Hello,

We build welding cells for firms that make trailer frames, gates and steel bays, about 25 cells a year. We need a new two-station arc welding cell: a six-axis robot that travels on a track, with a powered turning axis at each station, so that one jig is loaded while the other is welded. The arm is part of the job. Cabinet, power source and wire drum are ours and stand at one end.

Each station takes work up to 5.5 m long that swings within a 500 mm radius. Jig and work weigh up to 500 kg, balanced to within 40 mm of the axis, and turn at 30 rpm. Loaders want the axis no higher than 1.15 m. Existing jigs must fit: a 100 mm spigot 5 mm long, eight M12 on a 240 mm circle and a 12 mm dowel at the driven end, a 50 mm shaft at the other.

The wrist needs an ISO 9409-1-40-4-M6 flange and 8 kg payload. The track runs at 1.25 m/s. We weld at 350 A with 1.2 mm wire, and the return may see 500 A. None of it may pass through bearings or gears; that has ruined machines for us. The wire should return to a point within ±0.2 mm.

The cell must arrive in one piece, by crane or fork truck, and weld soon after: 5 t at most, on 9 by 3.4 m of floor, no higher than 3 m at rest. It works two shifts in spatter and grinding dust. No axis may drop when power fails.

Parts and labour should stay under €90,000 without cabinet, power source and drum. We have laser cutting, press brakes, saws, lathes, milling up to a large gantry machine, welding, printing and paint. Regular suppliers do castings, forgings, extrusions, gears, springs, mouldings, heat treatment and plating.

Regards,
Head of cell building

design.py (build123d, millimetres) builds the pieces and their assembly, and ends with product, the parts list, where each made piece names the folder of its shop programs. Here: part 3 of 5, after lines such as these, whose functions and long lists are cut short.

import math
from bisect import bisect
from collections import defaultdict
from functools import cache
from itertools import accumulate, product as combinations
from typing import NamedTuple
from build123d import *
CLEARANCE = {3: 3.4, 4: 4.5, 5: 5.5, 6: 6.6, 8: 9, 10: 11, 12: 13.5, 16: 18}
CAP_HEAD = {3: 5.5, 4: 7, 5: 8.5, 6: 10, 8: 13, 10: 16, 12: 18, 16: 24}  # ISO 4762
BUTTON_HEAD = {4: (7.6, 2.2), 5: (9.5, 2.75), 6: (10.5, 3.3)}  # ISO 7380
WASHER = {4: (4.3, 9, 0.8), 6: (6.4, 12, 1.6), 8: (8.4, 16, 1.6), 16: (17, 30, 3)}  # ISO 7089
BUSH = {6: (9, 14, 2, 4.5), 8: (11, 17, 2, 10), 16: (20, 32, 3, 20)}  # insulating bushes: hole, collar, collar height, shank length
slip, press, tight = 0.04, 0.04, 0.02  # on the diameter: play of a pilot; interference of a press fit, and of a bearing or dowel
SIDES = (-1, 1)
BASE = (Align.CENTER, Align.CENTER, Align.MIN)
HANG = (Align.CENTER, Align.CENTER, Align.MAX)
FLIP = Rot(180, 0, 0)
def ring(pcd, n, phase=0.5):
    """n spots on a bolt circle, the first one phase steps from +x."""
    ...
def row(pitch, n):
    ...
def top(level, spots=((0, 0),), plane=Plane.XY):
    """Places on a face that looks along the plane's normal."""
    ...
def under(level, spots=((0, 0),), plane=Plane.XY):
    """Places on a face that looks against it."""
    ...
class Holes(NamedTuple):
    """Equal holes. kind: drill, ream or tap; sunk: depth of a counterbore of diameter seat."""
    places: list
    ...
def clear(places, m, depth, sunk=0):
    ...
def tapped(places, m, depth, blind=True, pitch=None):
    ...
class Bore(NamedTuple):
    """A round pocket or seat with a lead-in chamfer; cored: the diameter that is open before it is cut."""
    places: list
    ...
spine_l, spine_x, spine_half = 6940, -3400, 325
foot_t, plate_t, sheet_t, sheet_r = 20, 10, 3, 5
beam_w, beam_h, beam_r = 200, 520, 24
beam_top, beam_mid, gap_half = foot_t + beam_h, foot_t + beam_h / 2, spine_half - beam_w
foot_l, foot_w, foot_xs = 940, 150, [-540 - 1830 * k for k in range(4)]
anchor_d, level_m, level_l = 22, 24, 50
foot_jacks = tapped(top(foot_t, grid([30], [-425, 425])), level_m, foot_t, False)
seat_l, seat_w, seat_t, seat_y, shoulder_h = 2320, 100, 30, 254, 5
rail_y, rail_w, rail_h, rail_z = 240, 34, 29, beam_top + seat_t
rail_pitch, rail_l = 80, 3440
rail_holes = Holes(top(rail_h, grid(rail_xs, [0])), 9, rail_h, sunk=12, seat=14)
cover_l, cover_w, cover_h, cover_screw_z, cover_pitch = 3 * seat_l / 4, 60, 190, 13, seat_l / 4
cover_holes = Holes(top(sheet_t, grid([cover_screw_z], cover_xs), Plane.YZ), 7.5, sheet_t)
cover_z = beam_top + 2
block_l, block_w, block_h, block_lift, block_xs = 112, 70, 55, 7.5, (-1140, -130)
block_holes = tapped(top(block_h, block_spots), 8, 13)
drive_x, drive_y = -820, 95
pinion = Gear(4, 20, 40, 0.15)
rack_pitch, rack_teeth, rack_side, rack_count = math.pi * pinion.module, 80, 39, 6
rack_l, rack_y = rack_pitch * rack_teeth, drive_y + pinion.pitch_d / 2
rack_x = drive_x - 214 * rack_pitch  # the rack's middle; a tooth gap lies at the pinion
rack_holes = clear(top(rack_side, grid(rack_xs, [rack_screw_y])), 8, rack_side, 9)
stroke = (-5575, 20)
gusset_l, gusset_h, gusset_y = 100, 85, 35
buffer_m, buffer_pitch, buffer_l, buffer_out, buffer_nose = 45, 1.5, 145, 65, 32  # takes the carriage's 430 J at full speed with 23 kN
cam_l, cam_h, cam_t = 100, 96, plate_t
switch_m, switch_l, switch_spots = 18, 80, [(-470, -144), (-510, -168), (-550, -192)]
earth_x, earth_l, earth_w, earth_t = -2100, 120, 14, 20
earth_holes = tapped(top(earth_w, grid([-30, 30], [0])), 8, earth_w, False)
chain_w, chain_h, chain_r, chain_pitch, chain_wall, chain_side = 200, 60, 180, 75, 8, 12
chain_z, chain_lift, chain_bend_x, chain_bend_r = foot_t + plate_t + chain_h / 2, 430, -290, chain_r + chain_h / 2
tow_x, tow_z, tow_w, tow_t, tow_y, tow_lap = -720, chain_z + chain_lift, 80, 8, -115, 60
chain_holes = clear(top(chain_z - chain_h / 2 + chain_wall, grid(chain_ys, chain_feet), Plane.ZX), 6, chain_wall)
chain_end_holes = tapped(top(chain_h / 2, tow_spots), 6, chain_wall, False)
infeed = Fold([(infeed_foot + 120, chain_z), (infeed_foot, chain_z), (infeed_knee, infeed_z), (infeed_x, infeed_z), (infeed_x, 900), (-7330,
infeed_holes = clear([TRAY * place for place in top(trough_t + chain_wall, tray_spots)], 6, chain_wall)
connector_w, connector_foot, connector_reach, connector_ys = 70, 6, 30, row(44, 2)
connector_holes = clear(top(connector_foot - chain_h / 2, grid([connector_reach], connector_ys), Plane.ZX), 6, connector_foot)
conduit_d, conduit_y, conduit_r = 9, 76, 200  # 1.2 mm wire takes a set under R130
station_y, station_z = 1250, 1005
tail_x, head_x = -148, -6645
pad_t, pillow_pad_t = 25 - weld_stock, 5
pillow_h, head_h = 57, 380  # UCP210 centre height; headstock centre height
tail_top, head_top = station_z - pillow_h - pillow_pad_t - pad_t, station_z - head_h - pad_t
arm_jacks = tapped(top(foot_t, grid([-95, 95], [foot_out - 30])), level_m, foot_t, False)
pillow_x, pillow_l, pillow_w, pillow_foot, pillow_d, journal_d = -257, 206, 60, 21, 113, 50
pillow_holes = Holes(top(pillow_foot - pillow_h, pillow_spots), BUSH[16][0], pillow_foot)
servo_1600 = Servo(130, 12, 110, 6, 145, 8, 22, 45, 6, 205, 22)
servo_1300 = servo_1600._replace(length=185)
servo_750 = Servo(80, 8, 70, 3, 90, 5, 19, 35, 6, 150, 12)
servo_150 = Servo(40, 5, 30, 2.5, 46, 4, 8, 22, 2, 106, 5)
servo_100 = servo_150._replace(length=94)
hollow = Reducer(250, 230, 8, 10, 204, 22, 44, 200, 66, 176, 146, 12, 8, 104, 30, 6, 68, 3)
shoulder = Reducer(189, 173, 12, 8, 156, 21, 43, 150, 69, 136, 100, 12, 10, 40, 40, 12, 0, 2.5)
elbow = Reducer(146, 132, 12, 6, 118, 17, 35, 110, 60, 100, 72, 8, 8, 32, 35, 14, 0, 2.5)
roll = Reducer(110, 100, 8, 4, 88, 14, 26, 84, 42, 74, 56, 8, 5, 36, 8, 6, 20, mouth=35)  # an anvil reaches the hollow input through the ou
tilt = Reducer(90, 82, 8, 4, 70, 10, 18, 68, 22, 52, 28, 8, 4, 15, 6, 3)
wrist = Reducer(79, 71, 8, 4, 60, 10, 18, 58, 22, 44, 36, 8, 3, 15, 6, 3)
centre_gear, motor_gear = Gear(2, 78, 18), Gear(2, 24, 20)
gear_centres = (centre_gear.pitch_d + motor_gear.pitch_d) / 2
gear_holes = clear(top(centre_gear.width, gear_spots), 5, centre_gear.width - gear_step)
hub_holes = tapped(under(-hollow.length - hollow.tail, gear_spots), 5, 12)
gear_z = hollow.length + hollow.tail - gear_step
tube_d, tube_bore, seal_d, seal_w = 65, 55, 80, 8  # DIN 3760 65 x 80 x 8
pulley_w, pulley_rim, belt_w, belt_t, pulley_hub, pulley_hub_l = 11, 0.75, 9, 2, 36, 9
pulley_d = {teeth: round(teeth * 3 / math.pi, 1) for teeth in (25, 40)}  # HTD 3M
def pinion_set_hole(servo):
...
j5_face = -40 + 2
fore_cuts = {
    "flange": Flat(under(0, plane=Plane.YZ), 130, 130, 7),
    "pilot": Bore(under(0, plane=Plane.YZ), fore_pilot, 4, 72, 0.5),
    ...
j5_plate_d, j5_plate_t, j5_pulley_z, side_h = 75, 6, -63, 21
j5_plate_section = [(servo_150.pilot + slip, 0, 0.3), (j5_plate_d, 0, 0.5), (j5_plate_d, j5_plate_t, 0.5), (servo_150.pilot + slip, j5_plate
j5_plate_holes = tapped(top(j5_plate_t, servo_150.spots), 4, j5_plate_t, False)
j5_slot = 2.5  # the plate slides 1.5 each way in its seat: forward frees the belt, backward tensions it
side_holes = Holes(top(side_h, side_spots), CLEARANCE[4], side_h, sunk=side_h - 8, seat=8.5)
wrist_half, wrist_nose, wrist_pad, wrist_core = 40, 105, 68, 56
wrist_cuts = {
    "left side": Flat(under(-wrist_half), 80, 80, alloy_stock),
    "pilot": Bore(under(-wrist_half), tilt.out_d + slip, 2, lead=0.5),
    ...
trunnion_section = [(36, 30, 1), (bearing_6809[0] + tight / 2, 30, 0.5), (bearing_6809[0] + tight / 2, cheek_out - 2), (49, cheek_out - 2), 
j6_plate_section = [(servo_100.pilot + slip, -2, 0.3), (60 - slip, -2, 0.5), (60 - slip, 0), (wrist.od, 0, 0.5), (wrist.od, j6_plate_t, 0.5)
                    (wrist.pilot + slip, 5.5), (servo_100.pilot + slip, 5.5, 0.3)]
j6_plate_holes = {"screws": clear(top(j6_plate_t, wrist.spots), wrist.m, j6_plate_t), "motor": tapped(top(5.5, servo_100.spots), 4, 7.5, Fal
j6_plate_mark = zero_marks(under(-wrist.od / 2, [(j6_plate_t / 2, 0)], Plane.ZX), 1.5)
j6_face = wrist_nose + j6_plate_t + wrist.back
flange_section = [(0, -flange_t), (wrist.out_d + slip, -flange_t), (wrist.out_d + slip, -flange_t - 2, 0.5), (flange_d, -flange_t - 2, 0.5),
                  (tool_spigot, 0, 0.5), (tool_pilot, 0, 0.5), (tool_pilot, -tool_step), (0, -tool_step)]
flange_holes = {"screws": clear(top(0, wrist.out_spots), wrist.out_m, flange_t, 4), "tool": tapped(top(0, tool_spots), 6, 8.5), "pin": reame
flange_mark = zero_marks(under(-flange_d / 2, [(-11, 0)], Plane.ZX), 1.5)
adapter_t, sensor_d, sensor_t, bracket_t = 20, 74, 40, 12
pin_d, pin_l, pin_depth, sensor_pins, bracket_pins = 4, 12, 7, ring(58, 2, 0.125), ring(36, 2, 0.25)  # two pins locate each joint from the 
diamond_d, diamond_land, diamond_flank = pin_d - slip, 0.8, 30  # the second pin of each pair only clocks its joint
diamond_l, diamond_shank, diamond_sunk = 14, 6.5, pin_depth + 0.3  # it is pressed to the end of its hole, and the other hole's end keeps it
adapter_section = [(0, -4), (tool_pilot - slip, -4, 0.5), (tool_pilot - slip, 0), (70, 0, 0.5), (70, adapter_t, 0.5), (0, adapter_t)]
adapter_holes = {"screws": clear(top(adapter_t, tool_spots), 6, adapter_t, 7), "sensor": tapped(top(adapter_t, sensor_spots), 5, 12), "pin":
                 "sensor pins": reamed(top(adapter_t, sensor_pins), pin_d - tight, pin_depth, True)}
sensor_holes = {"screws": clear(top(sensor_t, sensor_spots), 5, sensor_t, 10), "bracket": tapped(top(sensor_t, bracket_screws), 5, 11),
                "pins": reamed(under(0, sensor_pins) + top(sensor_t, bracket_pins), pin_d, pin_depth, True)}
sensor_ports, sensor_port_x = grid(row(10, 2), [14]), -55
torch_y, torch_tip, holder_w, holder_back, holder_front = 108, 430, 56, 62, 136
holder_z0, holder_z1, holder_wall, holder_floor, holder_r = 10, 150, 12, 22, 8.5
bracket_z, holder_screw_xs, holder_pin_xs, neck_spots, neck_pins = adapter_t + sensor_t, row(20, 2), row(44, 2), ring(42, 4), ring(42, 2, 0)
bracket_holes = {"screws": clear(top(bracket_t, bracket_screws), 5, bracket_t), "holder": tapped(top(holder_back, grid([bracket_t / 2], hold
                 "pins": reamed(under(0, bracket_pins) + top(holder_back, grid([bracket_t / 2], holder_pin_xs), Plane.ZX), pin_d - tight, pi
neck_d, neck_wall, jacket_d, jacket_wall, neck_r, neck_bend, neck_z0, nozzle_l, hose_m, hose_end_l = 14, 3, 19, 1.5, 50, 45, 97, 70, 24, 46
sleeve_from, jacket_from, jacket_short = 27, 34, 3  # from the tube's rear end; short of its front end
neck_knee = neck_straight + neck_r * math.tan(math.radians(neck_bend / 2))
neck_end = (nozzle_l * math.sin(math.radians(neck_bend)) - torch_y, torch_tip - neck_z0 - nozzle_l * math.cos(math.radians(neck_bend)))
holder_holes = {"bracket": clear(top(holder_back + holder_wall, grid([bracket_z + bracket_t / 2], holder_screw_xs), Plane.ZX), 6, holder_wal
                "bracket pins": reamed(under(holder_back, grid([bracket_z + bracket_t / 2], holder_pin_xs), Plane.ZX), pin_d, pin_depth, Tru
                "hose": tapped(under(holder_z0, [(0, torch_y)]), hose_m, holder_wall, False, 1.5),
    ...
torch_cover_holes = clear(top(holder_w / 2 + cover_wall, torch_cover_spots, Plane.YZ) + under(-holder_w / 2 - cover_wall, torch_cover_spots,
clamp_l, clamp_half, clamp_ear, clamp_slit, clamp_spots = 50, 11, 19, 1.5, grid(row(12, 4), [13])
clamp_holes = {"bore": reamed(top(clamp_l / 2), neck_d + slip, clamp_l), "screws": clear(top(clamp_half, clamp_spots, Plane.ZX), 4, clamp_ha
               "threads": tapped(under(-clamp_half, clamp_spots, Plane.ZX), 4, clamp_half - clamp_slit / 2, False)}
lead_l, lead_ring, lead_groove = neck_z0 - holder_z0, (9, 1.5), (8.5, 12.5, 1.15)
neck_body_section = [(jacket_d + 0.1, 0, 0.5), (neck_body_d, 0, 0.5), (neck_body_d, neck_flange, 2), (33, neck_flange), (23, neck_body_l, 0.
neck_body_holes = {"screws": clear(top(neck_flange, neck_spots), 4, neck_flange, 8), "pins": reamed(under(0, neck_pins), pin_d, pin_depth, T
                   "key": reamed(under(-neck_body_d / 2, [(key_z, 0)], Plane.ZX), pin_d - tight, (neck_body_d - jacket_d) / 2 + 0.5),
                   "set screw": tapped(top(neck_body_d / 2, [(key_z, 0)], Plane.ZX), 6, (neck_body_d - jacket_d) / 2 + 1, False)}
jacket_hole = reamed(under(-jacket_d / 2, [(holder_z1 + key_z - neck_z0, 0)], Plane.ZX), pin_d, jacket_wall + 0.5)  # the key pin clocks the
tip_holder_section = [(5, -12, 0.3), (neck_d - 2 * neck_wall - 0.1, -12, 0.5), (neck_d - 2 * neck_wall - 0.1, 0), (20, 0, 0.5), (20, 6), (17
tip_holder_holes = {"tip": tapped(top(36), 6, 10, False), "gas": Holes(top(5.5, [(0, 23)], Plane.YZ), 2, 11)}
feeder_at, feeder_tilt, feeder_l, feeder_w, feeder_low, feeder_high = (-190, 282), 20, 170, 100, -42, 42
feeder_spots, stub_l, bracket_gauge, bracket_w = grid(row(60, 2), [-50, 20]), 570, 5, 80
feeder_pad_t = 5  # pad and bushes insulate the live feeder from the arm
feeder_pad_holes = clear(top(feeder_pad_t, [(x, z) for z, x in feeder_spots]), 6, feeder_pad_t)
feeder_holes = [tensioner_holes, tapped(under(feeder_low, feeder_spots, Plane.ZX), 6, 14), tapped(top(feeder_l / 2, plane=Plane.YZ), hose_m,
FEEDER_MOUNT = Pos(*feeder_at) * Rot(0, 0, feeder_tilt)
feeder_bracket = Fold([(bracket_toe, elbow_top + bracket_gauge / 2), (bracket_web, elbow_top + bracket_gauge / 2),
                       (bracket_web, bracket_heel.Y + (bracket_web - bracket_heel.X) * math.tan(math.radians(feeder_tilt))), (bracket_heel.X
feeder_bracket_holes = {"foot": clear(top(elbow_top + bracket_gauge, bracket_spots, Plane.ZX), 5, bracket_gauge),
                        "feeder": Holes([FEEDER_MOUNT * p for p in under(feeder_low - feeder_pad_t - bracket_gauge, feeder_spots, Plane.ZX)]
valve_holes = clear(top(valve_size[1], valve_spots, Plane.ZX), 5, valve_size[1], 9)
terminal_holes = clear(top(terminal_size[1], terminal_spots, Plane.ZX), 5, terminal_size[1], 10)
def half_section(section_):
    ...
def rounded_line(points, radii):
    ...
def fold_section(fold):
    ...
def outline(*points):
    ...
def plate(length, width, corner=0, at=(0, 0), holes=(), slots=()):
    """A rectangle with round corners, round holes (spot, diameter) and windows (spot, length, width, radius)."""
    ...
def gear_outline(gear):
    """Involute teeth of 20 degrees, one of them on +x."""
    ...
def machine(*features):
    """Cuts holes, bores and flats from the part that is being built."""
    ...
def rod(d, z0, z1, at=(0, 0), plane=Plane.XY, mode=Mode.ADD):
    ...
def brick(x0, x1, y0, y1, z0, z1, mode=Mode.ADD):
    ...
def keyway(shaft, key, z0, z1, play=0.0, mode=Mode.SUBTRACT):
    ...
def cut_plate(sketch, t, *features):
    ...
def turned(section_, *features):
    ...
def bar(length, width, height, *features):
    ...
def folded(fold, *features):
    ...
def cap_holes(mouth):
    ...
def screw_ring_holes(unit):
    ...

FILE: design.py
def j5_slots():
    with BuildSketch() as sketch:
        with Locations(*j5_plate_spots):
            SlotCenterToCenter(j5_slot, CLEARANCE[4])
    return sketch.sketch


def make_j5_plate():
    with BuildPart() as part:
        revolve(half_section(j5_plate_section), Axis.Z)
        extrude(j5_slots(), j5_plate_t, mode=Mode.SUBTRACT)
        machine(j5_plate_holes)
    return part.part


def make_trunnion():
    return turned(trunnion_section)


def make_j6_plate():
    return turned(j6_plate_section, *j6_plate_holes.values(), j6_plate_mark)


def make_tool_flange():
    return turned(flange_section, *flange_holes.values(), flange_mark)


def make_feeder_bracket():
    return folded(feeder_bracket, *feeder_bracket_holes.values())


def make_feeder_pad():
    return bar(feeder_l, bracket_w, feeder_pad_t, feeder_pad_holes)


# ------------------------------------------------------------------ torch

def make_sensor_adapter():
    return turned(adapter_section, *adapter_holes.values())


def make_torch_bracket():
    with BuildPart() as part:
        with BuildSketch():
            Circle(holder_w / 2)
            Rectangle(holder_w, holder_back, align=BASE[1:])
        extrude(amount=bracket_t)
        machine(*bracket_holes.values())
    return part.part


def holder_bay():
    z0, z1 = holder_z0 + holder_wall, holder_z1 - holder_floor
    return plate(2 * (holder_front - holder_back - holder_wall), z1 - z0, holder_r, (holder_front, (z0 + z1) / 2))


def make_torch_holder():
    with BuildPart() as part:
        brick(-holder_w / 2, holder_w / 2, holder_back, holder_front, holder_z0, holder_z1)
        extrude(Plane.YZ.location * holder_bay(), holder_w, both=True, mode=Mode.SUBTRACT)
        machine(*holder_holes.values())
    return part.part


def make_torch_cover():
    y0, y1 = holder_back + 20, holder_front + 0.3
    with BuildPart() as part:
        brick(-holder_w / 2 - cover_wall, holder_w / 2 + cover_wall, y0, y1 + cover_wall, holder_z0, holder_z1)
        chamfer(part.edges().filter_by(Axis.Z).group_by(Axis.Y)[-1], 2)
        brick(-holder_w / 2, holder_w / 2, y0, y1, holder_z0, holder_z1, Mode.SUBTRACT)
        machine(torch_cover_holes)
    return part.part


def make_wire_clamp():
    with BuildPart() as part:
        brick(-clamp_half, clamp_ear, -clamp_half, clamp_half, -clamp_l / 2, clamp_l / 2)
        machine(*clamp_holes.values())
        brick(0, clamp_ear, -clamp_slit / 2, clamp_slit / 2, -clamp_l / 2, clamp_l / 2, Mode.SUBTRACT)
    return part.part


def make_neck_body():
    return turned(neck_body_section, *neck_body_holes.values())


def neck_tube(d, bore, start=0, short=0, *features):
    knee, end = Vector(0, 0, neck_knee), Vector(0, *neck_end)
    with BuildPart() as part:
        with BuildLine() as path:
            add(rounded_line([Vector(0, 0, start), knee, end - (end - knee).normalized() * short], [neck_r]))
        for size, mode in ((d, Mode.ADD), (bore, Mode.SUBTRACT)):
            sweep(Face(Wire.make_circle(size / 2, Plane.XY.offset(start))), Wire(path.line.edges()), mode=mode)
        machine(*features)
    return part.part


def make_torch_neck():
    return neck_tube(neck_d, neck_d - 2 * neck_wall)


def make_neck_sleeve():
    """Squeezed a tenth between tube and jacket."""
    return neck_tube(jacket_d - 2 * jacket_wall + 0.1, neck_d - 0.1, sleeve_from)


def make_neck_jacket():
    return neck_tube(jacket_d, jacket_d - 2 * jacket_wall, jacket_from, jacket_short, jacket_hole)


def make_tip_holder():
    return turned(tip_holder_section, *tip_holder_holes.values())


# ------------------------------------------------------------------ bought: fasteners, bearings and seals

def hexagon(across, z0, z1, mode=Mode.ADD):
    extrude(Face(Wire.make_polygon([(x, y, z0) for x, y in ring(across / math.cos(math.pi / 6), 6, 0)])), z1 - z0, mode=mode)

@cache
def make_screw(standard, m, length):
    with BuildPart() as part:
        shank = [(0, -length), (m, -length, 0.12 * min(m, 5)), (m, 0)]
        if standard == "ISO4762":
            revolve(half_section([*shank, (CAP_HEAD[m], 0), (CAP_HEAD[m], m, m / 10), (0, m)]), Axis.Z)
            hexagon(0.8 * m, 0.45 * m, m, Mode.SUBTRACT)
        elif standard == "ISO7380":
            d, h = BUTTON_HEAD[m]
            revolve(half_section([*shank, (d, 0), (d, 0.15 * h), (0.9 * d, 0.4 * h), (0.7 * d, 0.75 * h), (0.45 * d, h), (0, h)]), Axis.Z)
            hexagon(0.6 * m, 0.35 * h, h, Mode.SUBTRACT)
        elif standard == "ISO4017":
            revolve(half_section([*shank, (0, 0)]), Axis.Z)
            hexagon({10: 16, 24: 36}[m], 0, {10: 6.4, 24: 15}[m])
        else:
            revolve(half_section([*shank, (0, 0)]), Axis.Z)
            hexagon(m / 2, -0.4 * length, 0, Mode.SUBTRACT)
    return part.part


def make_dowel(d, length):
    return turned([(0, 0), (d, 0, d / 10), (d, length, d / 10), (0, length)])


def make_diamond_pin():
    """A round shank, and a head that is relieved to two lands, on +y and -y."""
    slope = math.tan(math.radians(diamond_flank))
    tip = math.sqrt(diamond_d ** 2 - diamond_land ** 2) / 2 + diamond_land / 2 / slope
    with BuildPart() as part:
        revolve(half_section([(0, 0), (pin_d, 0, pin_d / 10), (pin_d, diamond_shank), (diamond_d, diamond_shank), (diamond_d, diamond_l, pin_d / 10), (0, diamond_l)]), Axis.Z)
        with BuildSketch(Plane.XY.offset(diamond_shank)):
            Circle(pin_d)
            Polygon((tip * slope, 0), (0, tip), (-tip * slope, 0), (0, -tip), mode=Mode.SUBTRACT)
        extrude(amount=diamond_l - diamond_shank, mode=Mode.SUBTRACT)
    return part.part


def make_ring(bore, d, length):
    return turned([(bore, 0), (d, 0), (d, length), (bore, length)])


def make_bush(m):
    hole, collar, height, length = BUSH[m]
    return turned([(m + 0.2, -length), (hole - 0.2, -length, 0.3), (hole - 0.2, 0), (collar, 0), (collar, height), (m + 0.2, height)])


def make_eye_bush():
    return turned([(conduit_d + 2, -2), (eye_d, -2, 0.5), (eye_d, eye_t), (eye_d + 4, eye_t), (eye_d + 4, eye_t + 2, 0.5), (conduit_d + 2, eye_t + 2, 1)])


def make_grease_plug():
    with BuildPart() as part:
        revolve(half_section([(0, -8), (10, -8, 0.5), (10, 0), (14, 0), (14, 3, 0.5), (0, 3)]), Axis.Z)
        hexagon(5, -2, 3, Mode.SUBTRACT)
    return part.part


def make_nut(m, across, height):
    with BuildPart() as part:
        hexagon(across, 0, height)
        rod(m, 0, height, mode=Mode.SUBTRACT)
    return part.part


def make_bearing_ring(size, outer):
    bore, d, width = size
    split_d = bore + 0.32 * (d - bore)
    return make_ring(split_d + 0.1, d, width) if outer else make_ring(bore, split_d, width)


def lip_section(bore, d, z0, z1):
    wall = (d - bore) / 5
    return [(bore - 0.6 * wall, z0), (bore + wall, z0), (bore + 2 * wall, z1 - wall / 2), (d - wall, z1 - wall / 2), (d - wall, z0), (d, z0), (d, z1), (bore + wall, z1)]


def make_tube_seal():
    return turned(lip_section(tube_d, seal_d, 0, seal_w))


def make_o_ring(bore, cord):
    with BuildPart() as part:
        Torus((bore + cord) / 2, cord / 2)
    return part.part


def make_grommet():
    return turned([(port_d - 5, -2, 1), (port_d + 10, -2), (port_d + 10, 0), (port_d, 0), (port_d, 12, 1), (port_d - 5, 12)])


# ------------------------------------------------------------------ bought: motors and reducers

def motor_shell(servo, z0, z1):
    with BuildSketch() as sketch:
        Rectangle(servo.side, servo.side)
        across = servo.pcd - CAP_HEAD[servo.m] - 1
        Rectangle(across, across, rotation=45, mode=Mode.INTERSECT)
    extrude(Pos(0, 0, z0) * sketch.sketch, z1 - z0)


def make_stator(servo):
    with BuildPart() as part:
        with BuildSketch():
            Rectangle(servo.side, servo.side)
            Circle(servo.pcd / 2 + servo.m + (2 if servo.side > 40 else -0.2), mode=Mode.INTERSECT)
        extrude(amount=-servo.plate)
        motor_shell(servo, -0.62 * servo.length, -servo.plate)
        rod(servo.pilot, 0, servo.pilot_h)
        x, _, z = servo.plug
        brick(x, -servo.side / 3, -0.15 * servo.side, 0.15 * servo.side, z - 0.16 * servo.side, z + 0.16 * servo.side)
        rod(0.54 * servo.side, -0.62 * servo.length, -servo.plate - 4, mode=Mode.SUBTRACT)
        rod(servo.shaft + 0.1, -servo.length, servo.pilot_h, mode=Mode.SUBTRACT)
        machine(servo.holes)
    return part.part


def make_rotor(servo):
    with BuildPart() as part:
        rod(servo.shaft, -0.9 * servo.length, servo.shaft_l)
        rod(0.54 * servo.side - 1, -0.62 * servo.length + 0.1, -servo.plate - 4.1)
        keyway(servo.shaft, servo.key, servo.pilot_h + 3, servo.shaft_l, mode=Mode.ADD)
    return part.part


def make_brake(servo):
    with BuildPart() as part:
        motor_shell(servo, -0.8 * servo.length, -0.62 * servo.length)
        rod(servo.shaft + 0.1, -servo.length, 0, mode=Mode.SUBTRACT)
    return part.part


def make_encoder(servo):
    d, z0, z1 = 0.9 * servo.side, -servo.length, -0.8 * servo.length
    return turned([(0, z0), (d, z0, servo.side / 12), (d, z1), (d - 6, z1), (d - 8, z0 + servo.side / 12), (0, z0 + servo.side / 12)])


def races(unit):
    """Bore and outside of a reducer's main bearings, and the z from which each of them rises."""
    outside = unit.pilot - (10 if unit.cord else 8)
    width = round(0.055 * unit.od)
    face = -0.8 * unit.front - 1
    return outside - 2 * width, outside, width, [face - width] + [1 - unit.length] * bool(unit.cord)


def input_cam(unit):
    """Diameter and ends of the eccentric or wave generator, which keeps the input in the reducer."""
    return 1.12 * unit.hub + 3, -0.88 * unit.length, -0.68 * unit.length


def make_reducer_case(unit):
    bore, outside, width, levels = races(unit)
    lip, face, rear = -0.3 * unit.front, levels[0] + width, -unit.length
    teeth = [(bore + 1, levels[-1] + width), (outside, levels[-1] + width), (outside, rear)] if unit.cord else [(bore + 1, rear)]
    groove = [(unit.pilot + 3, -unit.back), (unit.pilot + 3, 0.8 * unit.cord - unit.back), (unit.pilot + 3 + 2.7 * unit.cord, 0.8 * unit.cord - unit.back), (unit.pilot + 3 + 2.7 * unit.cord, -unit.back)] * bool(unit.cord)
    return turned([(unit.pilot, rear, 0.5), (unit.pilot, -unit.back), *groove, (unit.od, -unit.back, 0.5), (unit.od, -unit.front, 0.5), (unit.nose, -unit.front), (unit.nose, lip, 0.5),
                   (unit.out_d + 10, lip), (unit.out_d + 10, face), (outside, face), (outside, levels[0]), (bore + 1, levels[0]), *teeth], unit.holes)


def make_reducer_output(unit):
    bore, _, width, levels = races(unit)
    face, rear = levels[0] + width + 0.1, 1 - unit.length
    cam, low, high = input_cam(unit)
    mouth = unit.mouth or unit.bore
    return turned([(mouth, 0), (unit.out_d, 0, 0.5), (unit.out_d, face), (bore - 0.1, face), (bore - 0.1, rear), (unit.hub + 0.2, rear), (unit.hub + 0.2, low - 0.1),
                   (cam + 0.2, low - 0.1), (cam + 0.2, high + 0.1), (unit.hub + 0.2, high + 0.1), (unit.hub + 0.2, 0.1 - unit.hub_front), (mouth, 0.1 - unit.hub_front)], unit.out_holes)


def make_reducer_input(unit, servo=None, stub=None):
    """Keyed for a motor's shaft, with a keyed stub of its own, or hollow."""
    end = -unit.length - unit.tail
    with BuildPart() as part:
        rod(unit.hub, end, -unit.hub_front)
        rod(*input_cam(unit))
        if servo:
            rod(servo.shaft, end, 0, mode=Mode.SUBTRACT)
            keyway(servo.shaft, servo.key, end, 0, slip)
        elif stub:
            rod(stub.shaft, end - pulley_w, end)
            keyway(stub.shaft, stub.key, end - pulley_w, end, mode=Mode.ADD)
        else:
            rod(unit.bore, end, 0, mode=Mode.SUBTRACT)
            machine(hub_holes if unit is hollow else Bore(under(end), bearing_6805[0], j4_socket, lead=0.5))
    return part.part


def make_main_bearing(unit):
    bore, outside, width, _ = races(unit)
    a, b, notch = bore + 0.6 * width, outside - 0.6 * width, 0.22 * width
    return turned([(bore, 0), (a, 0), (a, notch), (b, notch), (b, 0), (outside, 0), (outside, width), (b, width), (b, width - notch), (a, width - notch), (a, width), (bore, width)])


def make_reducer_seal(unit):
    return turned(lip_section(unit.out_d, unit.out_d + 10, 1 - 0.8 * unit.front, -0.3 * unit.front))


def make_gearbox_case():
    with BuildPart() as part:
        revolve(half_section([(gearbox_shaft + 0.1, -gearbox_nose), (gearbox_pilot - 2, -gearbox_nose, 2), (gearbox_pilot - 2, -drive_t), (gearbox_pilot, -drive_t), (gearbox_pilot, 0), (gearbox_d, 0, 1),
                              (gearbox_d, gearbox_h - 16), (60.2, gearbox_h - 16), (60.2, 22), (gearbox_shaft + 0.1, 22)]), Axis.Z)
        extrude(Pos(0, 0, gearbox_h - 16) * plate(servo_1300.side + 4, servo_1300.side + 4, 12, holes=[((0, 0), 44.2)]), 16)
        machine(Bore(top(gearbox_h), servo_1300.pilot + slip, servo_1300.pilot_h + 1), *gearbox_holes)
    return part.part


def make_gearbox_output():
    step = gearbox_end + pinion.width - 1
    with BuildPart() as part:
        collar = [(gearbox_shaft, step), (40, step), (40, -gearbox_nose - 0.1), (gearbox_shaft, -gearbox_nose - 0.1)]
        revolve(half_section([(0, gearbox_end), (gearbox_shaft, gearbox_end, 1), *collar, (gearbox_shaft, 22.1), (60, 22.1), (60, 48), (0, 48)]), Axis.Z)
        keyway(gearbox_shaft, gearbox_key, gearbox_end, step, mode=Mode.ADD)
        machine(gearbox_end_hole)
    return part.part


def make_gearbox_input():
    with BuildPart() as part:
        rod(60, 48.1, gearbox_h - 16.1)
        rod(44, gearbox_h - 16.1, gearbox_h - 10)
        rod(servo_1300.shaft, 52, gearbox_h, mode=Mode.SUBTRACT)
        brick(0, servo_1300.shaft / 2 + 2.6, -3.02, 3.02, 52, gearbox_h, Mode.SUBTRACT)
    return part.part


def make_track_pinion():
    with BuildPart() as part:
        extrude(gear_outline(pinion), pinion.width, dir=(0, 0, 1))
        rod(gearbox_shaft, 0, pinion.width, mode=Mode.SUBTRACT)
        keyway(gearbox_shaft, gearbox_key, 0, pinion.width, slip)
    return part.part


def make_rack():
    m, lean = pinion.module, math.tan(math.radians(20))
    tooth = [(s * (rack_pitch / 4 + y * lean), y) for s, y in ((-1, 1.25 * m), (-1, -m), (1, -m), (1, 1.25 * m))]
    teeth = [(x + u, y) for x in row(rack_pitch, rack_teeth) for u, y in tooth]
    return cut_plate(outline((-rack_l / 2, 1.25 * m), *teeth, (rack_l / 2, 1.25 * m), (rack_l / 2, rack_side - m), (-rack_l / 2, rack_side - m)), rack_side, rack_holes)


def rail_section(play=0.0):
    half = [(rail_w / 2, 0), (rail_w / 2, 9), (rail_w / 2 - 4, 13), (rail_w / 2 - 4, 18), (rail_w / 2, 22), (rail_w / 2, rail_h - 2), (rail_w / 2 - 2, rail_h + play)]
    return Plane.YZ.location * outline(*[(y + play, z) for y, z in half], *[(-y - play, z) for y, z in half[::-1]])


def make_rail():
    with BuildPart() as part:
        extrude(rail_section(), rail_l / 2, both=True)
        machine(rail_holes)
    return part.part


def make_block():
    with BuildPart() as part:
        brick(-spacer_len / 2, spacer_len / 2, -block_w / 2, block_w / 2, block_lift, block_h)
        brick(-block_l / 2, block_l / 2, 1 - block_w / 2, block_w / 2 - 1, block_lift, block_h - 2)  # end seals
        rod(8, block_l / 2, block_l / 2 + 10, (0, block_h - 10), Plane.YZ)  # grease nipple
        extrude(rail_section(0.05), block_l, both=True, mode=Mode.SUBTRACT)
        machine(block_holes)
    return part.part


def pulley_set_holes(teeth, bore, hub=False):
    """Two in a hub, or one that ends below the roots of the teeth."""
    d, z = (pulley_hub, pulley_w + pulley_hub_l / 2) if hub else (pulley_d[teeth], pulley_w / 2)
    return tapped(under(-d / 2, [(z, 0)], Plane.ZX) + under(-d / 2, [(0, z)], Plane.YZ) * hub, 4, (d - bore) / 2 + 1, False)


def make_pulley(teeth, bore, key=0):
    """With a keyway, or else with a hub."""
    d, rim = pulley_d[teeth], pulley_d[teeth] + 5
    with BuildPart() as part:
        hub = [(pulley_hub, pulley_w), (pulley_hub, pulley_w + pulley_hub_l), (bore, pulley_w + pulley_hub_l)] if not key else [(bore, pulley_w)]
        revolve(half_section([(bore, 0), (rim, 0), (rim, pulley_rim), (d, pulley_rim), (d, pulley_w - pulley_rim), (rim, pulley_w - pulley_rim), (rim, pulley_w), *hub]), Axis.Z)
        if key:
            keyway(bore, key, 0, pulley_w, slip)
        machine(pulley_set_holes(teeth, bore, not key))
    return part.part


def make_belt(first, second, centres):
    def lap(grow):
        r0, r1 = pulley_d[first] / 2 + grow, pulley_d[second] / 2 + grow
        c = (r0 - r1) / centres
        a, b = ([Vector(x + r * c, s * r * math.sqrt(1 - c * c)) for s in SIDES] for x, r in ((0, r0), (centres, r1)))
        return Wire([Edge.make_three_point_arc(a[0], (-r0, 0), a[1]), Edge.make_line(a[1], b[1]), Edge.make_three_point_arc(b[1], (centres + r1, 0), b[0]), Edge.make_line(b[0], a[0])])

    with BuildPart() as part:
        extrude(Pos(0, 0, (pulley_w - belt_w) / 2) * Face(lap(belt_t), [lap(0)]), belt_w, dir=(0, 0, 1))
    return part.part


# ------------------------------------------------------------------ bought: fittings

def make_pillow_block():
    with BuildPart() as part:
        extrude(Pos(0, 0, -pillow_h) * plate(pillow_w, pillow_l, 14), pillow_foot)
        with BuildSketch(Plane.YZ):
            Circle(pillow_d / 2)
            Polygon((-pillow_d / 2 - 4, -pillow_h), (pillow_d / 2 + 4, -pillow_h), (pillow_d / 2, 0), (-pillow_d / 2, 0), align=None)
        extrude(amount=19, both=True)
        rod(8, pillow_d / 2 - 2, pillow_d / 2 + 10)  # grease nipple
        rod(journal_d + 13.1, -30, 30, plane=Plane.YZ, mode=Mode.SUBTRACT)
        rod(journal_d + 24.1, -8.1, 8.1, plane=Plane.YZ, mode=Mode.SUBTRACT)
        machine(pillow_holes)
    return part.part


def make_pillow_insert():
    d = journal_d + 13
    return turned([(journal_d, -26, 1), (d, -26), (d, -8), (d + 11, -8), (d + 11, 8), (d, 8), (d, 26), (journal_d, 26, 1)])


def make_buffer():
    tail = buffer_out - buffer_l
    return turned([(0, tail), (buffer_m, tail, 1), (buffer_m, buffer_nose, 1), (18, buffer_nose), (18, buffer_out - 10), (35, buffer_out - 10), (35, buffer_out, 2), (0, buffer_out)])


def make_switch():
    return turned([(0, 0), (switch_m, 0, 1), (switch_m, switch_l - 10), (12, switch_l - 10), (12, switch_l), (0, switch_l)])


def make_chain(fold, holes):
    """Side bands and crossbars; over each screw the crossbars leave a window for the key."""
    with BuildPart() as part:
        extrude(fold_section(fold), chain_w / 2, both=True)
        extrude(fold_section(fold._replace(t=chain_h - 2 * chain_wall, r=chain_r + chain_wall)), chain_w / 2 - chain_side, both=True, mode=Mode.SUBTRACT)
        path = Wire(rounded_line([Vector(*p) for p in fold.line], [chain_bend_r] * len(fold.line)))
        links = [Plane(path @ (s / path.length), x_dir=path % (s / path.length), z_dir=(0, 0, 1)).location for s in range(40, int(path.length) - 20, chain_pitch)]
        free = [link for link in links if all(math.dist(tuple(link.position)[:2], tuple(hole.position)[:2]) > chain_pitch / 2 + 10 for hole in holes.places)]
        with Locations(*[link * Pos(0, s * chain_h / 2) for link in free for s in SIDES]):
            Box(22, chain_h / 2, chain_w - 40, mode=Mode.SUBTRACT)
        machine(holes, Holes([hole * Pos(0, 0, chain_h - chain_wall) for hole in holes.places], 22, chain_wall))
    return part.part


def make_chain_end():
    """The moving end's bracket; its cheeks take the last link."""
    with BuildPart() as part:
        brick(-tow_w / 2, tow_w / 2 + tow_lap, -chain_w / 2 - 6, chain_w / 2 + 6, -chain_h / 2, chain_h / 2)
        brick(tow_w / 2 - 5, tow_w / 2 + tow_lap, -chain_w / 2 - 0.2, chain_w / 2 + 0.2, -chain_h / 2, chain_h / 2, Mode.SUBTRACT)
        Box(tow_w, chain_w - 2 * chain_side, chain_h - 2 * chain_wall, mode=Mode.SUBTRACT)
        machine(chain_end_holes)
    return part.part


def make_junction_box():
    (depth, width, height), (flange_h, wall) = junction_size, junction_flange
    with BuildPart() as part:
        extrude(Plane.YZ.location * plate(width, height, 10), depth)
        extrude(Plane.YZ.location * plate(width, flange_h, 10), wall)
        extrude(Plane.YZ.offset(wall).location * plate(width - 6, height - 6, 7), depth - wall - 3, mode=Mode.SUBTRACT)
        extrude(Plane.YZ.location * plate(*junction_mouth, 7), wall, mode=Mode.SUBTRACT)
        extrude(Plane.YZ.offset(junction_pad).location * plate(battery_ears[0], battery_size[1]), depth - junction_pad)
        machine(*junction_holes.values(), *gland_holes.values())
    return part.part


def make_junction_lid():
    return cut_plate(plate(*junction_lid[:2], 7), junction_lid[2], junction_lid_holes)


def make_encoder_battery():
    with BuildPart() as part:
        extrude(plate(battery_ears[0], battery_size[1], 4), battery_ears[1])
        extrude(plate(*battery_size[:2], 2), battery_size[2])
        machine(battery_holes)
    return part.part


def make_gland(m):
    bore = glands[m][0]
    return turned([(bore, -8), (m, -8, 0.5), (m, 0), (m + 6, 0), (m + 6, 5), (m, 5), (m, 9), (m + 5, 9), (m + 5, 24, 3), (bore, 24)])


def make_chain_plug():
    with BuildPart() as part:
        Box(chain_w - 2 * chain_side, chain_h - 2 * chain_wall, 20, align=HANG)
        extrude(plate(chain_w, chain_h, 6), 20)
        extrude(Pos(0, 0, 10) * plate(chain_w - 40, chain_h - 24, 4), 10, mode=Mode.SUBTRACT)
        brick(-connector_w / 2, connector_w / 2, -chain_h / 2, connector_foot - chain_h / 2, 0, connector_reach + 10)
        machine(connector_holes)
    return part.part


def make_harness_clamp():
    with BuildPart() as part:
        revolve(half_section([(0, -4), (tube_bore + 10, -4), (tube_bore + 10, 0), (tube_bore + 1.2, 0), (tube_bore + 1.2, 14, 1), (0, 14)]), Axis.Z)
        for at, d, *_ in j1_lanes.values():
            rod(d, -4, 14, at, mode=Mode.SUBTRACT)
    return part.part


def make_wrist_clamp():
    with BuildPart() as part:
        revolve(half_section([(0, -j4_plate_t), (guard_bore + 0.4, -j4_plate_t, 0.5), (guard_bore + 0.4, 0), (guard_bore + 4, 0), (guard_bore + 4, 2), (0, 2)]), Axis.Z)
        for x in row(wrist_cable_gap, 2):
            rod(wrist_cable_d, -j4_plate_t, 2, (x, 0), mode=Mode.SUBTRACT)
    return part.part


def make_base_plug():
    with BuildPart() as part:
        extrude(plate(plug_l, plug_w, 5), 6)
        extrude(plate(plug_l - 2, plug_w - 28, 8), plug_h)
        fillet(part.edges().group_by(Axis.Z)[-1], 6)
        rod(plug_way, -plug_l / 2 - 36, 0, (0, 30), Plane.YZ)  # cable gland
        rod(plug_way - 1, -12, 0)
        machine(plug_holes)
    return part.part


def make_post_sleeve():
    return turned([(post_core - 0.8, 0), (post_d, 0), (post_d, post_h, 4), (0, post_h), (0, post_h - 4), (post_core - 0.8, post_h - 4)])


def make_hood_plug():
    return turned([(0, -16), (hood_plug_m, -16, 1), (hood_plug_m, 0), (44, 0), (44, 6), (36, 6), (36, 26, 3), (0, 26)])


def make_hood_spacer():
    with BuildPart() as part:
        hexagon(spacer_d, 0, spacer_l)
        rod(6, -10, 0)
        machine(tapped(top(spacer_l), 6, 12))
    return part.part


def make_brush():
    with BuildPart() as part:
        add(make_ring(brush_bore, brush_d, brush_t))
        with Locations((0, 0, brush_t)), PolarLocations(0, 3):
            Box(brush_d + 2, 3, 2, align=HANG, mode=Mode.SUBTRACT)  # dust grooves
        with Locations(LUG):
            brick(brush_d / 2 - 2 - lug_r, 0, -10, 10, 2, brush_t - 4)
            rod(lug_barrel[0], 2, lug_barrel[1])
        machine(Holes(under(0, [(x, -y) for x, y in brush_pins]), 6.3, brush_t - 2.5))
    return part.part


def make_collision_sensor():
    with BuildPart() as part:
        seam = [(sensor_d, sensor_t - 9), (sensor_d - 4, sensor_t - 9), (sensor_d - 4, sensor_t - 7), (sensor_d, sensor_t - 7)]
        revolve(half_section([(0, 0), (sensor_d, 0, 1), *seam, (sensor_d, sensor_t, 1), (0, sensor_t)]), Axis.Z)
        brick(sensor_port_x + 10, 2 - sensor_d / 2, -11, 11, 7, 21)
        for at in sensor_ports:
            rod(8, sensor_port_x, sensor_port_x + 10, at, Plane.YZ)  # air fitting and switch socket
        machine(*sensor_holes.values())
    return part.part


def make_contact_tip():
    return turned([(1.4, -8), (6, -8, 0.5), (6, 0), (8, 0), (8, 16), (4, 24), (1.4, 24)])


def make_nozzle():
    """Its ribbed collar covers the live tip holder."""
    ribs = [(d, z + dz) for z in (-9, -3, 3) for d, dz in ((25, 0), (27, 1), (27, 4), (25, 5))]
    return turned([(20.2, -11, 0.3), (25, -11, 0.5), *ribs, (24, 9), (24, 34), (18, 56), (15, 56), (19, 34), (19, 14), (17, 14), (17, 0, 0.5), (20.2, 0)])


def make_hose_end():
    """The torch's end of the hose pack: an insulating thread and corrugated support round the lead."""
    ribs = [(d, z + dz) for z in range(6 - hose_end_l, -20, 10) for d, dz in ((34, 0), (38, 3), (38, 6), (34, 9))]
    return turned([(neck_d, -hose_end_l), (34, -hose_end_l), *ribs, (34, -14), (42, -14), (42, 0), (hose_m, 0), (hose_m, holder_wall), (neck_d, holder_wall)])


def make_hose_lead():
    inner, outer, depth = lead_groove
    return turned([(6, -hose_end_l), (neck_d, -hose_end_l), (neck_d, lead_l, 0.3), (outer, lead_l), (outer, lead_l - depth), (inner, lead_l - depth), (inner, lead_l), (6, lead_l)])


def make_hose_sleeve():
    return turned([(0, -14), (hose_m, -14, 1), (hose_m, 0), (36, 0), (36, 24), (46, 24, 2), (44, 130), (36, 180), (0, 180)])


def make_hose_support():
    return turned([(0, 180), (35, 180), (27, stub_l, 2), (0, stub_l)])


def make_feeder():
    with BuildPart() as part:
        brick(-feeder_l / 2, feeder_l / 2, feeder_low, feeder_high, -feeder_w / 2 + 10, feeder_w / 2 - 10)
        chamfer(part.edges().filter_by(Axis.Z).group_by(Axis.Y)[-1], 14)
        rod(72, -feeder_l / 2 - 12, 34, (6, -feeder_w / 2 - 8), Plane.YZ)  # motor with encoder
        rod(60, -feeder_w / 2 - 36, 0, (48, 0))  # worm gear
        for x in (-25, 45):
            for y in (-19, 19):
                rod(36, 0, feeder_w / 2, (x, y))  # feed rolls
        rod(18, -feeder_l / 2 - 22, 0, (0, 14), Plane.YZ)  # wire inlet
        machine(*feeder_holes)
    return part.part


def make_tensioner():
    return turned([(0, -10), (8, -10, 1), (8, 0), (12, 0), (12, 26), (18, 26), (18, 46), (26, 46, 2), (26, 66, 3), (0, 66)])


def make_box_unit(size, x, holes):
    length, height, width = size
    with BuildPart() as part:
        brick(x - length / 2, x + length / 2, 0, height, -width / 2, width / 2)
        fillet(part.edges().filter_by(Axis.Y), 3)
        machine(holes)
    return part.part


# ------------------------------------------------------------------ where things stand

def on(frame, places):
    return [frame * place for place in places]


def each(frames, place):
    return [frame * place for frame in frames]


def seats(holes, *frames):
    """Where the heads of the screws in these holes bear."""
    return [frame * place * Pos(0, 0, -holes.sunk) for frame in frames for place in holes.places]


ACROSS, ALONG = Plane.XZ.location, Plane.YZ.location
SPINE = Pos(spine_x, 0, 0)
HALVES = [SPINE * Rot(0, 0, 180), SPINE]
BEAMS = each(HALVES, Pos(0, gap_half, beam_mid) * ALONG)
FOOT_BARS = [Pos(x, 0, 0) for x in foot_xs]
RAILS = [SPINE * Pos(x - rail_pitch / 2, s * rail_y, rail_z) for s in SIDES for x in row(rail_l, 2)]
RACKS = [Pos(rack_x + x, rack_y, rail_z) for x in row(rack_l, rack_count)]
COVERS = [half * Pos(x, seat_y + seat_w / 2, cover_z) * ALONG for half in HALVES for x in row(cover_l, 4)]
STOPS = each(HALVES, Pos(stop_x, 0, beam_top + foot_t) * ALONG)
GUSSETS = [half * Pos(stop_x, s * gusset_y + plate_t / 2, beam_top + foot_t) * ACROSS for half in HALVES for s in SIDES]
CAMS = [Pos(x + shift, y + cam_t / 2, beam_top) * ACROSS for (x, y), shift in zip(switch_spots, (stroke[1] + cam_l / 2 - 10, stroke[0] - cam_l / 2 + 10, 0))]
SUPPLY = Pos(infeed.line[-1][0], 0, infeed.line[-1][1]) * ALONG
CHAIN_END, TOW_ARM = Pos(tow_x, 0, tow_z), Pos(tow_x, 0, 0) * ALONG
EARTH = Pos(earth_x, -spine_half, beam_top - beam_r - 2 * plate_t) * ACROSS
TAIL_ARMS, HEAD_ARMS = ([Pos(x, 0, 0) * Rot(0, 0, turn) for turn in (180, 0)] for x in (tail_x, head_x))
CROSS_ARMS = TAIL_ARMS + HEAD_ARMS
TAIL_PADS = each(TAIL_ARMS, Pos(0, 0, tail_top))
HEAD_PADS = each(HEAD_ARMS, Pos(0, 0, head_top))
PILLOWS = [Pos(pillow_x, s * station_y, station_z) for s in SIDES]
PILLOW_PADS = each(PILLOWS, Pos(0, 0, -pillow_h - pillow_pad_t))
HEADS = [Pos(head_seat_x, s * station_y, station_z) * ALONG for s in SIDES]
HEAD_UNITS = each(HEADS, Pos(0, 0, hollow.back) * Rot(0, 0, 90))
INSULATORS = each(HEADS, Pos(0, 0, head_back) * FLIP)
BRUSHES = each(INSULATORS, Pos(0, 0, insulator_t + spring_l))
COLLECTORS = each(BRUSHES, Pos(0, 0, brush_t))
HOODS = each(HEADS, Pos(0, 0, hood_front - hood.width / 2) * Rot(0, 180, 0))
HOOD_BACKS = each(HOODS, Pos(0, 0, hood.width / 2))
HOOD_PLUGS = each(HOODS, top(head_r, [hood_plug_at], Plane.YZ)[0])
RETURN_SOCKETS = each(HOOD_BACKS, Pos(*return_at, sheet_t))
HEAD_BATTERIES = each(HEADS, under(head_back, [head_battery_at])[0])

DECK, RISER = Pos(0, 0, deck_z), Pos(robot_x, 0, deck_top)
BLOCKS = [Pos(x, s * rail_y, rail_z) for x in block_xs for s in SIDES]
SPACERS = [block * Pos(0, 0, block_h) * Rot(0, 0, 180 * (block.position.Y < 0)) for block in BLOCKS]
DRIVE = Pos(drive_x, drive_y, deck_top)
GEARBOX = DRIVE * Pos(0, 0, drive_t)
PINION = Pos(drive_x, drive_y, pinion_z)
TRACK_MOTOR = GEARBOX * Pos(0, 0, gearbox_h) * FLIP
GUIDE, JACK = Pos(*guide_at, deck_top), Pos(*jack_at, deck_top)
STAND_FEET = [Pos(stand_foot_at[0], s * stand_foot_at[1], deck_top) * Rot(0, 0, 90 - 90 * s) for s in SIDES]
STAND_BACK = Pos(stand_back - sheet_t, 0, 0) * ALONG
MAST, JUNCTION = Pos(*mast_at, mast_corner), Pos(stand_back, 0, junction_z)
EYES = [MAST * Pos(-eye_out, y, z - eye_t / 2) for y, z in eye_spots]
JUNCTION_LID, TRACK_BATTERY = (JUNCTION * under(x, plane=Plane.YZ)[0] for x in (0, junction_pad))

ARM = Pos(robot_x, 0, deck_top + riser_h + pad_t) * Rot(0, 0, -90)
LID, PLUGS = ARM * Pos(hatch_x, 0, box_h), on(ARM, top(box_h, plug_ats))
BOARD = LID * Pos(0, 0, sheet_t - standoff_h) * FLIP
J1_UNIT, J1_TUBE, SWIVEL = ARM * Pos(0, 0, j1_z) * FLIP, ARM * Pos(0, 0, base_under), ARM * Pos(0, 0, swivel_z)
SHOULDER = SWIVEL * J2_FACE.location
J2_UNIT, J2_MOTOR = SHOULDER * Pos(0, 0, output_z), SHOULDER * Pos(0, 0, j2_motor)
UPPER = SHOULDER * Pos(0, 0, arm_side) * Rot(0, 0, 90)
CAPS = [UPPER * Pos(*at, upper_t) for at, _, _ in upper_hubs]
SCREW_RINGS = [UPPER * Pos(*at, upper_floor) for at, _, _ in upper_hubs]
ELBOW = SHOULDER * Pos(0, upper_l, 0)
J3_UNIT, J3_MOTOR = (ELBOW * Pos(0, 0, z) * Rot(0, 0, -90) for z in (output_z, j3_motor))
DOME = ELBOW * under(barrel_back)[0]
J4_UNIT, J4_TUBE = (ELBOW * top(x, [j4_axis], Plane.YZ)[0] for x in (j4_face, j4_pulley_x - pulley_w))
J4_PLATE, REAR_COVER = ELBOW * top(elbow_rear - j4_plate_t, plane=Plane.YZ)[0], ELBOW * Pos(elbow_rear - j4_plate_t, 0, 0)
J4_SLIDE = J4_PLATE * Pos(*j4_motor, -slide_t)
J4_MOTOR = ELBOW * under(elbow_rear - j4_plate_t, [j4_motor], Plane.YZ)[0] * Rot(0, 0, 90)
J4_PULLEY = J4_MOTOR * Pos(0, 0, elbow_rear - j4_plate_t - j4_pulley_x)
WRIST_CLAMPS = [J4_PLATE * Pos(*j4_cable_spot) * WRIST_PAIR * FLIP, J4_UNIT * Pos(0, 0, j4_flange_t + 3) * WRIST_PAIR]
J4_BEARING = J4_PLATE * Pos(*j4_axis, j4_plate_t - bearing_6805[2])
FORE = ELBOW * Pos(j4_face + j4_flange_t, elbow_rise, 0)
J5_UNIT, J5_MOTOR = FORE * Pos(j5_x, 0, j5_face), FORE * under(j5_motor_z, [(j5_motor_x, 0)])[0]
J5_PULLEYS = on(FORE, under(j5_pulley_z, [(j5_motor_x, 0), (j5_x, 0)]))
J5_BEARING = FORE * Pos(j5_x, 0, cheek_out - 9)
SIDE_COVERS = on(FORE, under(-cheek_out) + top(cheek_out))
WRIST = FORE * Pos(j5_x, 0, 0) * Rot(0, 0, -90)
J6_MOTOR, J6_PLATE, J6_UNIT = (WRIST * top(x, plane=Plane.YZ)[0] * Rot(0, 0, -90) for x in (wrist_nose - 2, wrist_nose, j6_face))
TOOL = WRIST * Pos(flange_l, 0, 0) * Rot(0, 90, 0)
SENSOR, BRACKET = TOOL * Pos(0, 0, adapter_t), TOOL * Pos(0, 0, bracket_z)
HOSE_END, NECK, NECK_BODY = (TOOL * Pos(0, torch_y, z) for z in (holder_z0, neck_z0, holder_z1))
TIP = NECK * Pos(0, *neck_end) * Rot(neck_bend, 0, 0)
FEEDER, ELBOW_TOP = ELBOW * FEEDER_MOUNT, ELBOW * Pos(0, elbow_top, 0)

HOSE_STUB = FEEDER * top(feeder_l / 2, plane=Plane.YZ)[0]

# The spur stage of J1 and of each headstock; a gap of the pinion faces the centre gear
HALF_TOOTH = Rot(0, 0, 180 / motor_gear.teeth)
J1_MOTOR = J1_UNIT * Pos(-gear_centres, 0, -hollow.back - swivel_pad) * Rot(0, 0, 90)
HEAD_MOTORS = each(HEAD_UNITS, Pos(-gear_centres, 0, head_back - hollow.back))
J1_GEAR, *HEAD_GEARS = each([J1_UNIT, *HEAD_UNITS], Pos(0, 0, -gear_z) * FLIP)
J1_PINION, *HEAD_PINIONS = each([J1_UNIT * Pos(-gear_centres, 0, 0) * Rot(0, 0, 90), *each(HEAD_UNITS, Pos(-gear_centres, 0, 0))], HALF_TOOTH * Pos(0, 0, 1 - gear_z) * FLIP)
STATIONS = ("near", "far")
FACEPLATES, HEAD_INPUTS, HEAD_ROTORS, TAIL_RINGS = ([f"{station} {part}" for station in STATIONS] for part in ("faceplate", "centre gear", "rotor", "counter bearing"))


def set_screws(holes, shaft, length, frame):
    """Set screws whose tips bear on the shaft."""
    return [frame * p * Pos(0, 0, shaft / 2 + length - math.hypot(p.position.X, p.position.Y)) for p in holes.places]


def over_bush(m, places):
    """Where the heads bear on the washers of insulating bushes."""
    return each(places, Pos(0, 0, BUSH[m][2] + WASHER[m][2]))


def flange_backs(unit):
    return clear(under(-unit.back, unit.spots), unit.m, 0)


JACKS = seats(foot_jacks, *FOOT_BARS) + seats(arm_jacks, *CROSS_ARMS)
BUFFERS = each(STOPS, under(0, [(0, buffer_z - beam_top - foot_t)])[0])
BUSHES = {6: seats(feeder_bracket_holes["feeder"], ELBOW), 8: seats(faceplate_holes["screws"], *HEAD_UNITS), 16: seats(pillow_holes, *PILLOWS)}
WASHERS = {m: each(places, Pos(0, 0, BUSH[m][2])) for m, places in BUSHES.items()} | {4: on(J4_SLIDE, under(0, slide_spots))}
TABLE_BODIES = [table for table in FACEPLATES for _ in hollow.out_spots]
GREASE_PLUGS = {"frame": seats(head_cuts["grease ports"], *HEADS), "elbow": seats(elbow_cuts["grease ports"], ELBOW),
                "swivel": [p for name in ("J1 grease outlet", "J1 grease inlet", "J2 grease ports") for p in seats(swivel_cuts[name], SWIVEL)]}
PIN_HOLES = seats(adapter_holes["sensor pins"], TOOL) + seats(bracket_holes["pins"], BRACKET) + seats(holder_holes["neck pins"], TOOL)
TORCH_PINS = each(PIN_HOLES[::2], Pos(0, 0, -pin_l / 2))
# The lands of a diamond pin stand square to the line from its round pin
DIAMOND_PINS = [Plane(second.position, x_dir=second.position - first.position, z_dir=Plane(second).z_dir).location * Pos(0, 0, -diamond_sunk)
                for first, second in zip(PIN_HOLES[::2], PIN_HOLES[1::2])]
CAP, BUTTON, HEX, GRUB = "ISO4762", "ISO7380", "ISO4017", "ISO4026"
fastenings = {  # what they hold: standard, size, length, body, where the heads bear
    "rails": (CAP, 8, 30, "frame", seats(rail_holes, *RAILS)),
    "racks": (CAP, 8, 45, "frame", seats(rack_holes, *RACKS)),
    "covers": (BUTTON, 6, 12, "frame", seats(cover_holes, *COVERS)),
    "levelling": (HEX, level_m, level_l, "frame", each(JACKS, Pos(0, 0, level_l - foot_t))),
    "earth": (CAP, 8, 12, "frame", seats(earth_holes, EARTH)),
    "chain": (BUTTON, 6, 14, "frame", seats(chain_holes, ACROSS)),
    "infeed": (BUTTON, 6, 14, "frame", seats(infeed_holes, ACROSS)),
    "connector": (BUTTON, 6, 14, "frame", seats(connector_holes, SUPPLY)),
    "chain end": (CAP, 6, 14, "carriage", seats(tow_holes["chain"], TOW_ARM)),
    "tow arm": (CAP, 8, 35, "carriage", seats(deck_holes["tow arm"], DECK)),
    "pillows": (CAP, 16, 50, "frame", over_bush(16, BUSHES[16])),
    "blocks": (CAP, 8, 85, "carriage", seats(deck_holes["blocks"], DECK)),
    "drive plate": (CAP, 10, 40, "carriage", on(DRIVE, top(drive_t, drive_bolts))),
    "gearbox": (CAP, 10, 35, "carriage", seats(drive_cuts["screws"], DRIVE)),
    "pinion": (CAP, 12, 25, "pinion", [PINION * FLIP * Pos(0, 0, end_washer[2])]),
    "track motor": (CAP, 8, 25, "carriage", seats(servo_1300.holes, TRACK_MOTOR)),
    "guides": (CAP, 8, 30, "carriage", seats(guide_holes, GUIDE) + seats(jack_holes["screws"], JACK)),
    "jack": (HEX, 10, 50, "carriage", each(seats(jack_holes["jack"], JACK), Pos(0, 0, 50 - jack_w - jack_gap))),
    "stand": (CAP, 8, 25, "carriage", seats(stand_foot_holes, *STAND_FEET)),
    "junction box": (BUTTON, 6, 12, "carriage", seats(stand_back_holes, STAND_BACK)),
    "junction lid": (CAP, 4, 14, "carriage", seats(junction_lid_holes, JUNCTION_LID)),
    "track battery": (CAP, 4, 10, "carriage", seats(battery_holes, TRACK_BATTERY)),
    "base": (CAP, 16, 45, "carriage", seats(base_cuts["bolts"], ARM)),
    "J1 carrier": (CAP, 8, 35, "carriage", seats(base_cuts["carrier screws"], ARM)),
    "J1 tube": (CAP, 5, 14, "carriage", seats(tube_holes, J1_TUBE)),
    "lid": (BUTTON, 5, 12, "carriage", seats(lid_holes["screws"], LID)),
    "board": (CAP, 3, 8, "carriage", seats(board_holes, BOARD)),
    "base plugs": (CAP, 5, 16, "carriage", seats(plug_holes, *PLUGS)),
    "J1 case": (CAP, 10, 40, "swivel", seats(hollow.holes, J1_UNIT)),
    "J1 gear": (CAP, 5, 25, "J1 centre gear", seats(gear_holes, J1_GEAR)),
    "J1 pinion": (GRUB, 5, 8, "J1 rotor", set_screws(pinion_set_hole(servo_1300), servo_1300.shaft, 8, J1_PINION)),
    "J1 motor": (CAP, 8, 22, "swivel", seats(servo_1300.holes, J1_MOTOR)),
    "J2 case": (CAP, 8, 35, "swivel", seats(shoulder.holes, J2_UNIT)),
    "J2 motor": (CAP, 8, 25, "swivel", seats(servo_1600.holes, J2_MOTOR)),
    "J2 output": (CAP, 10, 40, "upper arm", seats(screw_ring_holes(shoulder), SCREW_RINGS[0])),
    "J3 output": (CAP, 8, 35, "upper arm", seats(screw_ring_holes(elbow), SCREW_RINGS[1])),
    "hub caps": (CAP, 4, 12, "upper arm", [p for cap, hub in zip(CAPS, upper_hubs) for p in seats(cap_holes(hub[2]), cap)]),
    "J3 case": (CAP, 6, 30, "elbow", seats(elbow.holes, J3_UNIT)),
    "J3 motor": (CAP, 5, 20, "elbow", seats(servo_750.holes, J3_MOTOR)),
    "dome": (CAP, 4, 16, "elbow", seats(dome_holes, DOME)),
    "J4 case": (CAP, 4, 20, "elbow", seats(roll.holes, J4_UNIT)),
    "J4 motor": (CAP, 4, 10, "elbow", seats(servo_150.holes, J4_MOTOR)),
    "J4 slide": (CAP, 4, 14, "elbow", each(WASHERS[4], Pos(0, 0, WASHER[4][2]))),
    "J4 plate": (CAP, 5, 20, "elbow", seats(j4_plate_cuts["screws"], J4_PLATE)),
    "J4 tube pulley": (GRUB, 4, 6, "J4 input", set_screws(pulley_set_holes(40, 25, True), 25, 6, J4_TUBE)),
    "J4 motor pulley": (GRUB, 4, 6, "J4 rotor", set_screws(pulley_set_holes(25, 8), 8, 6, J4_PULLEY)),
    "rear cover": (CAP, 4, 16, "elbow", seats(rear_cover_holes, REAR_COVER)),
    "feeder": (CAP, 6, 25, "elbow", over_bush(6, BUSHES[6])),
    "feeder bracket": (CAP, 5, 14, "elbow", seats(feeder_bracket_holes["foot"], ELBOW)),
    "valve": (CAP, 5, 55, "elbow", seats(valve_holes, ELBOW_TOP)),
    "terminal box": (CAP, 5, 60, "elbow", seats(terminal_holes, ELBOW_TOP)),
    "J4 output": (CAP, 5, 25, "forearm", seats(j4_flange_holes["output"], J4_UNIT)),
    "forearm": (CAP, 5, 25, "forearm", seats(fore_cuts["screws"], FORE)),
    "J5 case": (CAP, 4, 14, "forearm", seats(flange_backs(tilt), J5_UNIT)),
    "J5 motor": (CAP, 4, 10, "forearm", seats(servo_150.holes, J5_MOTOR)),
    "J5 plate": (CAP, 4, 14, "forearm", on(J5_MOTOR, top(j5_plate_t, j5_plate_spots))),
    "J5 motor pulley": (GRUB, 4, 6, "J5 rotor", set_screws(pulley_set_holes(25, 8), 8, 6, J5_PULLEYS[0])),
    "J5 input pulley": (GRUB, 4, 6, "J5 input", set_screws(pulley_set_holes(25, 8), 8, 6, J5_PULLEYS[1])),
    "side covers": (CAP, 4, 16, "forearm", seats(side_holes, *SIDE_COVERS)),
    "J5 output": (CAP, 4, 16, "wrist", seats(wrist_cuts["screws"], WRIST)),
    "J6 motor": (CAP, 4, 12, "wrist", seats(servo_100.holes, J6_MOTOR)),
    "J6 case": (CAP, 4, 25, "wrist", seats(wrist.holes, J6_UNIT)),
    "tool flange": (CAP, 3, 16, "torch", seats(flange_holes["screws"], TOOL)),
    "adapter": (CAP, 6, 20, "torch", seats(adapter_holes["screws"], TOOL)),
    "sensor": (CAP, 5, 40, "torch", seats(sensor_holes["screws"], SENSOR)),
    "torch bracket": (CAP, 5, 20, "torch", seats(bracket_holes["screws"], BRACKET)),
    "holder": (CAP, 6, 25, "torch", seats(holder_holes["bracket"], TOOL)),
    "neck body": (CAP, 4, 30, "torch", seats(neck_body_holes["screws"], NECK_BODY)),
    "neck": (GRUB, 6, 16, "torch", set_screws(neck_body_holes["set screw"], jacket_d, 16, NECK_BODY)),
    "wire clamp": (CAP, 4, 20, "torch", seats(clamp_holes["screws"], NECK)),
    "torch cover": (BUTTON, 4, 8, "torch", seats(torch_cover_holes, TOOL)),
}
